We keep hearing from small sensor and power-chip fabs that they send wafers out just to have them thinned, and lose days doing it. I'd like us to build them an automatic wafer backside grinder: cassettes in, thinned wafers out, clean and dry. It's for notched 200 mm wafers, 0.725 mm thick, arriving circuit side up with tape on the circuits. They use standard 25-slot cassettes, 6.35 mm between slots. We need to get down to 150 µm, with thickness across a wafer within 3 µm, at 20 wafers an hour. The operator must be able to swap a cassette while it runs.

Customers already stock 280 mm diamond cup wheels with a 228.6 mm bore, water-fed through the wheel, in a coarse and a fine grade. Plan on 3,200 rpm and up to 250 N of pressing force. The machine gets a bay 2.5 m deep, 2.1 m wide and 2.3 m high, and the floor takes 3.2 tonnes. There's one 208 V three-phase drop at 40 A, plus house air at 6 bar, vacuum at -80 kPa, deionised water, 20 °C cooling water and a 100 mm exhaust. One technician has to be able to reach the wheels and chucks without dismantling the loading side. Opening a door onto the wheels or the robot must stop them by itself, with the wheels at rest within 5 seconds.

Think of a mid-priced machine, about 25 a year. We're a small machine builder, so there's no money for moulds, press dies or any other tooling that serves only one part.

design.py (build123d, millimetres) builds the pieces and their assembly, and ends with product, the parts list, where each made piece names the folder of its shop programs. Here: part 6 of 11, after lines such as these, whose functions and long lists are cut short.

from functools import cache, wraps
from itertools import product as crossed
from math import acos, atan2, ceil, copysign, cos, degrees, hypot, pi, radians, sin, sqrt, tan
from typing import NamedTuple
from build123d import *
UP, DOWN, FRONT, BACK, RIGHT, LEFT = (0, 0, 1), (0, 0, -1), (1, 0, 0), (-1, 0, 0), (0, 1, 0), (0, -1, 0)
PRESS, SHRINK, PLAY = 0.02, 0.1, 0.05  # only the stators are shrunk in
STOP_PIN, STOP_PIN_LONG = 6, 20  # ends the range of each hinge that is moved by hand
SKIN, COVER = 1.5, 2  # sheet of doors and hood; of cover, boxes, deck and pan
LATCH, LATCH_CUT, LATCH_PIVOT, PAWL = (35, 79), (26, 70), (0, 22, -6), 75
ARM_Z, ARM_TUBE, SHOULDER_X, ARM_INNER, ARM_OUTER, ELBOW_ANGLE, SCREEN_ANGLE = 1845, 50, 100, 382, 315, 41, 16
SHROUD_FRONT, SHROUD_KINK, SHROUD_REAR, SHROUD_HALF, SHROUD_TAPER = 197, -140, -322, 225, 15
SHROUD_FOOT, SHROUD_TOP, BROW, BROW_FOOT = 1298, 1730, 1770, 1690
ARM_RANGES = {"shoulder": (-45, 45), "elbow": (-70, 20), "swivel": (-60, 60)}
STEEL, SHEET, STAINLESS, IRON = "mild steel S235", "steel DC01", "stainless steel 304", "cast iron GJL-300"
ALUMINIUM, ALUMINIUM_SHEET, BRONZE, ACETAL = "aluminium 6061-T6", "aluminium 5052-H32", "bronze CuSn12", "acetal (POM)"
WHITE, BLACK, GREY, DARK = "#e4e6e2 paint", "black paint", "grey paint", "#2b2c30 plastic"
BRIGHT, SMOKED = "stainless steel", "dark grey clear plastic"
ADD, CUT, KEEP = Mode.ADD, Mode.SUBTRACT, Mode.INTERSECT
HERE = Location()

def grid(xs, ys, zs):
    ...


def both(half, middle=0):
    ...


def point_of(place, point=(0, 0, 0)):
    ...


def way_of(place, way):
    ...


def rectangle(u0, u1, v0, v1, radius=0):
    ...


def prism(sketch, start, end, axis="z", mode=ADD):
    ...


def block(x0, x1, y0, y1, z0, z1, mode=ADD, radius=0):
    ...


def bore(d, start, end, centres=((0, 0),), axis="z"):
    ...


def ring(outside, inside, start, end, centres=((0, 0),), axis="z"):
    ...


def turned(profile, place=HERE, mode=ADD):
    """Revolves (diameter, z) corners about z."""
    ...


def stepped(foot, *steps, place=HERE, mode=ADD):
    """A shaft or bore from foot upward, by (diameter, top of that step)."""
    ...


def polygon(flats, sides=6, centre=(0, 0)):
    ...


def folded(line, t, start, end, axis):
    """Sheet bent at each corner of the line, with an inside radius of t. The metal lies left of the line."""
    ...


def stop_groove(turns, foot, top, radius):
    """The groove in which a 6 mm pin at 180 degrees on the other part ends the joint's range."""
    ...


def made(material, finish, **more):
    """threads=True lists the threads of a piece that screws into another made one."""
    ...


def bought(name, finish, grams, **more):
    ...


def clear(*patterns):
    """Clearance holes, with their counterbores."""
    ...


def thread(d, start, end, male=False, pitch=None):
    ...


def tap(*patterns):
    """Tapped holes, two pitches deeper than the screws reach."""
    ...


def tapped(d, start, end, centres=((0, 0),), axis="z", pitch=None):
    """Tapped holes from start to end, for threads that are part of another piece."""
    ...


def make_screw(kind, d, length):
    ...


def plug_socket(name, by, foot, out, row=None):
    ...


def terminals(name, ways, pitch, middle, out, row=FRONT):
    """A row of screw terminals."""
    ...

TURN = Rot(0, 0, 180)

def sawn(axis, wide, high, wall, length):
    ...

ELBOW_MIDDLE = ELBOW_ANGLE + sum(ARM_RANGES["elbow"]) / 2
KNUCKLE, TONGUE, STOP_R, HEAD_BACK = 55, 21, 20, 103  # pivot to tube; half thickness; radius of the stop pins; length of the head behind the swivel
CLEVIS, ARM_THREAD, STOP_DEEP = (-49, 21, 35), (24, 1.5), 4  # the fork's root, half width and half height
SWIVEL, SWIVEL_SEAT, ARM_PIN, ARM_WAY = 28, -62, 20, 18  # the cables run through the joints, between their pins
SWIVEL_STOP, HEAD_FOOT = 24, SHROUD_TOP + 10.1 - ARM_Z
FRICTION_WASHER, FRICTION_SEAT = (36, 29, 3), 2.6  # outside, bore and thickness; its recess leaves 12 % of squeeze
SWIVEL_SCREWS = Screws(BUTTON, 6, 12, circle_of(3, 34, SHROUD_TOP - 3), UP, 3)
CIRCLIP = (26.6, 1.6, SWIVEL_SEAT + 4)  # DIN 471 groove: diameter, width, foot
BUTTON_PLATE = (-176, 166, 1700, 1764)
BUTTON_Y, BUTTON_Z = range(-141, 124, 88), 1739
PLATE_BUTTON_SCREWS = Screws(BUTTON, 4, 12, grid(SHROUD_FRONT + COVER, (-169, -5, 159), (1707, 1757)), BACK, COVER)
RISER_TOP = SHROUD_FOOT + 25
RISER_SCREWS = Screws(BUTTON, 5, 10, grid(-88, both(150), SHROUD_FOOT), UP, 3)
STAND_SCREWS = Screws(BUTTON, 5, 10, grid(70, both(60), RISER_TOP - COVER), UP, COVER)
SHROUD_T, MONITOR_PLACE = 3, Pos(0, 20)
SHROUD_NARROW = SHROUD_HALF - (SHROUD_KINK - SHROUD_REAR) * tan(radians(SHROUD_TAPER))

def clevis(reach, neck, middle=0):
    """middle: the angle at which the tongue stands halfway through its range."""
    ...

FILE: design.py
@made("bronze CuAl10", "bronze", threads=True)
def make_arm_pin():
    """A trunnion, screwed home on its head with a pin spanner and thread lock; its journal runs greased in the tongue."""
    (d, pitch), long, cheek = ARM_THREAD, CLEVIS[2] - ARM_WAY / 2, CLEVIS[2] - TONGUE - 0.5
    with BuildPart() as pin:
        stepped(-long, (ARM_PIN - PLAY, -cheek), (d, -2.65), (d - 2.5, 0), (32, 3))
        bore(4, 0, 3, grid(both(7), 0, 0))
        thread(d, (0, 0, -2.65), (0, 0, -cheek), male=True, pitch=pitch)
    return pin.part


@made(STEEL, GREY, threads=True)
def make_elbow_clevis():
    with BuildPart() as fork:
        clevis(KNUCKLE, ARM_TUBE / 2, ELBOW_MIDDLE)
    return fork.part


@made(STEEL, "#c6c8c8 paint")
def make_inner_arm_tube():
    return sawn("x", ARM_TUBE, ARM_TUBE, 3, ARM_INNER - 2 * KNUCKLE)


@made(STEEL, "#c6c8c8 paint")
def make_outer_arm_tube():
    return sawn("x", ARM_TUBE, ARM_TUBE, 3, ARM_OUTER - KNUCKLE - HEAD_BACK)


@made(STEEL, BLACK)
def make_arm_head():
    foot = HEAD_FOOT
    with BuildPart() as head:
        prism([(-HEAD_BACK, 31), (14, 31, 5), (44, -8, 5), (44, foot), (-44, foot), (-44, -45, 9), (-HEAD_BACK, -45)],
              *both(30), "y")
        stepped(foot, (SWIVEL, SWIVEL_SEAT), (40, 31), mode=CUT)
        bore(25, -HEAD_BACK, 0, [(0, -6)], "x")
        bore(STOP_PIN - PRESS, foot, foot + 16, [(-SWIVEL_STOP, 0)])
        bore(FRICTION_WASHER[0] + 1, foot, foot + FRICTION_SEAT)
        bore(12, -30, -24, [(10, -52)], "y")
    return head.part


@made(STEEL, BLACK)
def make_swivel_post():
    with BuildPart() as post:
        root, wide, foot = CIRCLIP
        stepped(SHROUD_TOP, (82, SHROUD_TOP + 10), (SWIVEL - PLAY, ARM_Z + foot), (root, ARM_Z + foot + wide), (SWIVEL - PLAY, ARM_Z + foot + 5))
        bore(ARM_WAY, SHROUD_TOP, ARM_Z)
        tapped(20, SHROUD_TOP, SHROUD_TOP + 12, pitch=1.5)
        stop_groove([turn - ELBOW_ANGLE + SCREEN_ANGLE for turn in ARM_RANGES["swivel"]], SHROUD_TOP, SHROUD_TOP + 10, SWIVEL_STOP)
        tap(SWIVEL_SCREWS)
    return post.part


@made(BRONZE, "bronze")
def make_swivel_washer():
    with BuildPart() as washer:
        ring(38, SWIVEL, SWIVEL_SEAT, CIRCLIP[2])
    return washer.part


@bought("polyurethane friction washer 36 x 29 x 3, 80 Shore A", "black rubber", 1.3, material="rubber PU")
def make_friction_washer():
    """Squeezed in each pivot of the arm, where it drags with about 3 N m."""
    outside, inside, thick = FRICTION_WASHER
    with BuildPart() as washer:
        ring(outside, inside, FRICTION_SEAT - thick, FRICTION_SEAT)
    return washer.part


@bought("retaining ring DIN 471, 28 x 1.5", "blackened steel", 3, material="spring steel", flexible=True)
def make_swivel_circlip():
    root, _, foot = CIRCLIP
    with BuildPart() as clip:
        ring(33, root, foot, foot + 1.5)
        block(0, 17, *both(2), foot, foot + 1.5, CUT)
    return clip.part


def fold(d, root, long, place, mode):
    """One convolution about the x axis of its place; its flanks run on into its neighbours."""
    end, foot = long / 2 + 3, root - 6 * (d - root) / long
    turned([(0, -end), (foot, -end), (d, 0), (foot, end), (0, end)], place * Plane.YZ.location, mode)


def sleeve(stations, less, place, mode):
    """A straight run of a boot through (distance along x, diameter)."""
    turned([(0, stations[0][0]), *((d - less, s) for s, d in stations), (0, stations[-1][0])], place * Plane.YZ.location, mode)


def folds(start, end, count, root, crest):
    return [(start + (end - start) * k / (2 * count), crest if k % 2 else root) for k in range(2 * count + 1)]


BOOT_WALL, BOOT_CUFF = 5, (ARM_TUBE - 12) * sqrt(2) + 12  # across the tube's corners
BOOT_NECK = BOOT_CUFF + 2 * BOOT_WALL - PLAY


@bought("sewn bellows of coated fabric 140 x 200", "black rubber", 260, material="fabric")
def make_shoulder_boot():
    stations = [(-63, BOOT_NECK), (-54, BOOT_NECK), *folds(-50, 62, 6, 108, 140), *folds(70, 116, 3, 84, 102), (120, BOOT_NECK), (132, BOOT_NECK)]
    with BuildPart() as boot:
        sleeve(stations, 0, HERE, ADD)
        sleeve(stations, 2 * BOOT_WALL, HERE, CUT)
    return boot.part


@bought("sewn bellows of coated fabric 140 x 310", "black rubber", 380, material="fabric")
def make_elbow_boot():
    count, pitch, root, crest = 8, 17.5, 108, 140
    radius = count * pitch / radians(ELBOW_ANGLE)
    places = [Pos(-radius * tan(radians(ELBOW_ANGLE / 2)), radius) * Rot(0, 0, ELBOW_ANGLE * k / (2 * count)) * Pos(0, -radius) for k in range(2 * count + 1)]
    cuff = [(-4, root + 11), *folds(8, 68, 4, 84, 98), (72, BOOT_NECK), (82, BOOT_NECK)]
    with BuildPart() as boot:
        for less, mode in ((0, ADD), (2 * BOOT_WALL, CUT)):
            for place in places[1::2]:
                fold(crest - less, root - less, pitch, place, mode)
            for place in (places[0] * TURN, places[-1]):
                sleeve(cuff, less, place, mode)
    return boot.part


def shroud_plan(inset):
    side = [(SHROUD_FRONT, SHROUD_HALF - inset), (SHROUD_KINK + inset * tan(radians(SHROUD_TAPER / 2)), SHROUD_HALF - inset),
            (SHROUD_REAR, SHROUD_NARROW - inset / cos(radians(SHROUD_TAPER)))]
    return [*side, *((x, -y) for x, y in side[::-1])]


SHROUD_LINE = [(SHROUD_FRONT, BROW_FOOT), (SHROUD_FRONT, BROW), (SHROUD_FRONT - 70, BROW), (SHROUD_FRONT - 114, SHROUD_TOP),
               (SHROUD_REAR + 52, SHROUD_TOP), (SHROUD_REAR, SHROUD_TOP - 46), (SHROUD_REAR, SHROUD_FOOT + SHROUD_T)]


def shroud_side(side):
    with BuildPart() as wall:
        folded(shroud_plan(0)[:3], SHROUD_T, SHROUD_FOOT, BROW, "z")
        prism([(SHROUD_FRONT, SHROUD_FOOT), *SHROUD_LINE[1:-1], (SHROUD_REAR, SHROUD_FOOT)], 0, SHROUD_HALF, "y", KEEP)
        if side < 0:
            mirror(about=Plane.XZ, mode=Mode.REPLACE)
    return wall.part


@made(ALUMINIUM_SHEET, BLACK)
def make_left_shroud_side():
    return shroud_side(-1)


@made(ALUMINIUM_SHEET, BLACK)
def make_right_shroud_side():
    return shroud_side(1)


@made(ALUMINIUM_SHEET, BLACK)
def make_shroud_top():
    with BuildPart() as top:
        folded(SHROUD_LINE, SHROUD_T, *both(SHROUD_HALF), "y")
        prism(shroud_plan(SHROUD_T), SHROUD_FOOT, BROW, mode=KEEP)
        for x, y in shroud_plan(SHROUD_T)[2:4]:
            block(x, x + SHROUD_T + 1, y, 2 * y, SHROUD_FOOT, BROW, CUT)
        bore(34, SHROUD_FRONT - SHROUD_T, SHROUD_FRONT, [(y, BUTTON_Z) for y in BUTTON_Y], "x")
        clear(SWIVEL_SCREWS)
        bore(30, SHROUD_TOP - SHROUD_T, SHROUD_TOP)
        tap(PLATE_BUTTON_SCREWS)
    return top.part


@made(ALUMINIUM_SHEET, BLACK)
def make_shroud_floor():
    with BuildPart() as floor:
        prism(shroud_plan(SHROUD_T), SHROUD_FOOT, SHROUD_FOOT + SHROUD_T)
        clear(RISER_SCREWS)
    return floor.part


@made(STAINLESS, BRIGHT)
def make_button_plate():
    with BuildPart() as plate:
        block(SHROUD_FRONT, SHROUD_FRONT + COVER, *BUTTON_PLATE)
        bore(30.5, SHROUD_FRONT, SHROUD_FRONT + COVER, [(y, BUTTON_Z) for y in BUTTON_Y], "x")  # for 30 mm pilot devices
        clear(PLATE_BUTTON_SCREWS)
    return plate.part


def pilot_device(head, ways=2):
    with BuildPart() as device:
        turned([(0, -45), (30.5, -45), (30.5, 5), *head])
        prism(polygon(36, 8), 0, 5)
        terminals("contacts", ways, 6, (0, -5, -45), DOWN)
    return device.part


@bought("pilot lamp 30 mm with clamp nut, white, 24 V 1 W", "#ece8d2 plastic", 70)
def make_machine_lamp():
    return pilot_device([(30, 12), (29, 18), (25, 19), (23, 30, 4), (0, 30)])


@bought("push button 30 mm with clamp nut, green, 24 V", "#14694a plastic", 80)
def make_start_button():
    return pilot_device([(32, 5), (32, 14), (26, 14), (26, 12), (0, 12)])


@bought("emergency-off mushroom button 30 mm with clamp nut, two break contacts", "#c8323c plastic", 100)
def make_emergency_button():
    return pilot_device([(28, 16), (41, 16), (41, 26, 3), (0, 29)], 4)


@bought("pilot lamp 30 mm with clamp nut, red, 24 V 1 W", "#6e1418 plastic", 70)
def make_power_lamp():
    return pilot_device([(30, 12), (25, 30, 1.5), *((d, 30 - d % 4 / 5) for d in range(20, -1, -2))])  # a ribbed lens


@made(SHEET, "#a9aba8 paint")
def make_screen_riser():
    foot, front = SHROUD_FOOT + SHROUD_T, SHROUD_FRONT - 32
    with BuildPart() as riser:
        folded([(front, foot), (front, RISER_TOP), (-75, RISER_TOP), (-75, foot + COVER), (-100, foot + COVER)], COVER, *both(208), "y")
        block(front - 5, front, *both(88), foot, foot + 12, CUT)
        clear(STAND_SCREWS.moved(MONITOR_PLACE))
        tap(RISER_SCREWS)
    return riser.part


MONITOR = (100, 191, 1350, 1678)  # face, half width, foot, top


@bought("touch terminal 17 inch on its stand, Ethernet, 24 V 35 W", "#cfc8b4 plastic", 4600)
def make_monitor():
    face, half, foot, top = MONITOR
    with BuildPart() as case:
        prism(rectangle(*both(half), foot, top, 8), face - 30, face, "x")
        fillet(case.faces().sort_by(Axis.X)[-1].edges(), 4)
        prism(rectangle(*both(half - 40), foot + 30, top - 40, 20), face - 60, face - 30, "x")
        block(face - 5, face, *both(169), *both(135, (foot + top) / 2), CUT)
        with BuildSketch(Plane.XY.offset(RISER_TOP)):
            with Locations((face - 40, 0)):
                Ellipse(85, 120)
        extrude(amount=14)
        fillet(case.edges().filter_by(GeomType.ELLIPSE).group_by(Axis.Z)[1], 5)
        block(face - 90, face - 50, *both(45), RISER_TOP, foot + 110, radius=10)
        tap(STAND_SCREWS)
        plug_socket("screen", "RJ45", (face - 60, -20, top - 130), BACK, RIGHT)
        terminals("supply", 2, 5, (face - 60, -90, top - 100), BACK, RIGHT)
    return case.part


@bought("touch terminal 17 inch on its stand, Ethernet, 24 V 35 W", "#55574e plastic", 900)
def make_monitor_glass():
    face, _, foot, top = MONITOR
    with BuildPart() as glass:
        block(face - 5, face - 3, *both(169), *both(135, (foot + top) / 2))
    return glass.part


# ---------------------------------------------------------------- fitting

class Group(NamedTuple):
    """A sub-assembly, and the way or path by which it comes into its parent."""
    name: str
    parent: "Group | None"
    way: tuple


class Site(NamedTuple):
    """Where a module stands, the body that it moves with and the sub-assembly that it is built in."""
    place: Location
    body: str
    group: Group | None
    tag: str = ""


class Hooked(NamedTuple):
    """The way out of a piece that is hooked in at one edge: it turns about that edge, then lifts."""
    at: tuple
    axis: tuple
    angle: float
    lift: tuple


COPIES, NAMED, STEPS, JOINS = {}, {}, [], []
LATCH_WAY = Hooked((0, LATCH[1] / 2, 0), BACK, 90, (0, 0, 60))


def turned_way(place, way):
    if isinstance(way, Hooked):
        return Hooked(tuple(point_of(place, way.at)), *turned_way(place, way.axis), way.angle, *turned_way(place, way.lift))
    return tuple(tuple(way_of(place, move)) for move in (way if isinstance(way, list) else [way]))


def sites(parents, places=(HERE,), body=None, group=None, way=UP, tags=None):
    """Sites within others; {} in the name of a body or group stands for the site's tag."""
    found = []
    for parent, (k, place) in crossed(parents, enumerate(places)):
        tag = tags[k].format(parent.tag) if tags else parent.tag
        unit = Group(group.format(tag), parent.group, turned_way(parent.place * place, way)) if group else parent.group
        found.append(Site(parent.place * place, body.format(tag) if body else parent.body, unit, tag))
    return found


@cache
def extent(name):
    return COPIES[name][0].bounding_box(optimal=False)


def touching(a, b):
    return all(p <= v + 0.6 and u <= q + 0.6 for p, q, u, v in zip(extent(a).min, extent(a).max, extent(b).min, extent(b).max))


def put(shape, where, places=(HERE,), way=UP, unit=False, singly=False, **joins):
    """Copies of a piece at each site, entered in the order. way: where they come from, or None for each copy's own z.
    unit: they come with the piece before, as one bought unit. joins: kind=piece or pieces that they are joined to."""
    copies, named = [], NAMED.setdefault(shape.label, [])
    for k, site in enumerate(where):
        steps = {}
        for place in places:
            named.append(name := f"{shape.label}-{len(named) + 1}")
            copies.append(site.place * place * shape)
            COPIES[name] = copies[-1], site
            for kind, others in joins.items():
                mates = [other for label in others.split(", ") for other in NAMED.get(label, []) if COPIES[other][1].body == site.body]
                JOINS.extend([name, other, kind] for other in mates if other != name and touching(name, other))
            moves = turned_way(site.place, way) if way else turned_way(site.place * place, UP)
            steps.setdefault((moves, singly and name), []).append(name)
        for (moves, _), names in steps.items():
            if unit:
                STEPS[k - len(where)][1].extend(names)
            else:
                STEPS.append((site.group, names, moves))
    return copies


def seats(screws):
    return [Plane(seat, z_dir=-Vector(*screws.way)).location for seat in screws.seats]


def fasten(screws, where, places=(HERE,), way=None, singly=False):
    return put(make_screw(*screws[:3]), where, [place * seat for place in places for seat in seats(screws)], way, singly=singly)


def step(names, moves, copies):
    """A piece travels its own length and a little more, unless it has a path."""
    if isinstance(moves, Hooked):
        return {"put": names, "turn": {"at": moves.at, "axis": moves.axis, "angle": moves.angle}, "path": [moves.lift]}
    way = Vector(*moves[0])
    if way.length > 2:
        return {"put": names, "path": moves}
    ends = [way.dot(Vector(*corner)) for name in copies for corner in crossed(*zip(extent(name).min, extent(name).max))]
    return {"put": names, "from": moves[0], "travel": round(max(ends) - min(ends)) + 5}


def order_of_assembly():
    """Each sub-assembly is built aside, and goes in when its last piece is on."""
    def within(group, outer):
        return group if group is None or group.parent == outer else within(group.parent, outer)

    def steps_of(outer):
        last = {within(group, outer): k for k, (group, _, _) in enumerate(STEPS) if group != outer}
        found = []
        for k, (group, names, moves) in enumerate(STEPS):
            if group == outer:
                found.append(step(names, moves, names[:1]))
            elif (inner := within(group, outer)) and last[inner] == k:
                members = [name for other, more, _ in STEPS if within(other, outer) == inner for name in more]
                found += [{"group": inner.name, "steps": steps_of(inner)}, step([f"@{inner.name}"], inner.way, members)]
        return found
    return steps_of(None)
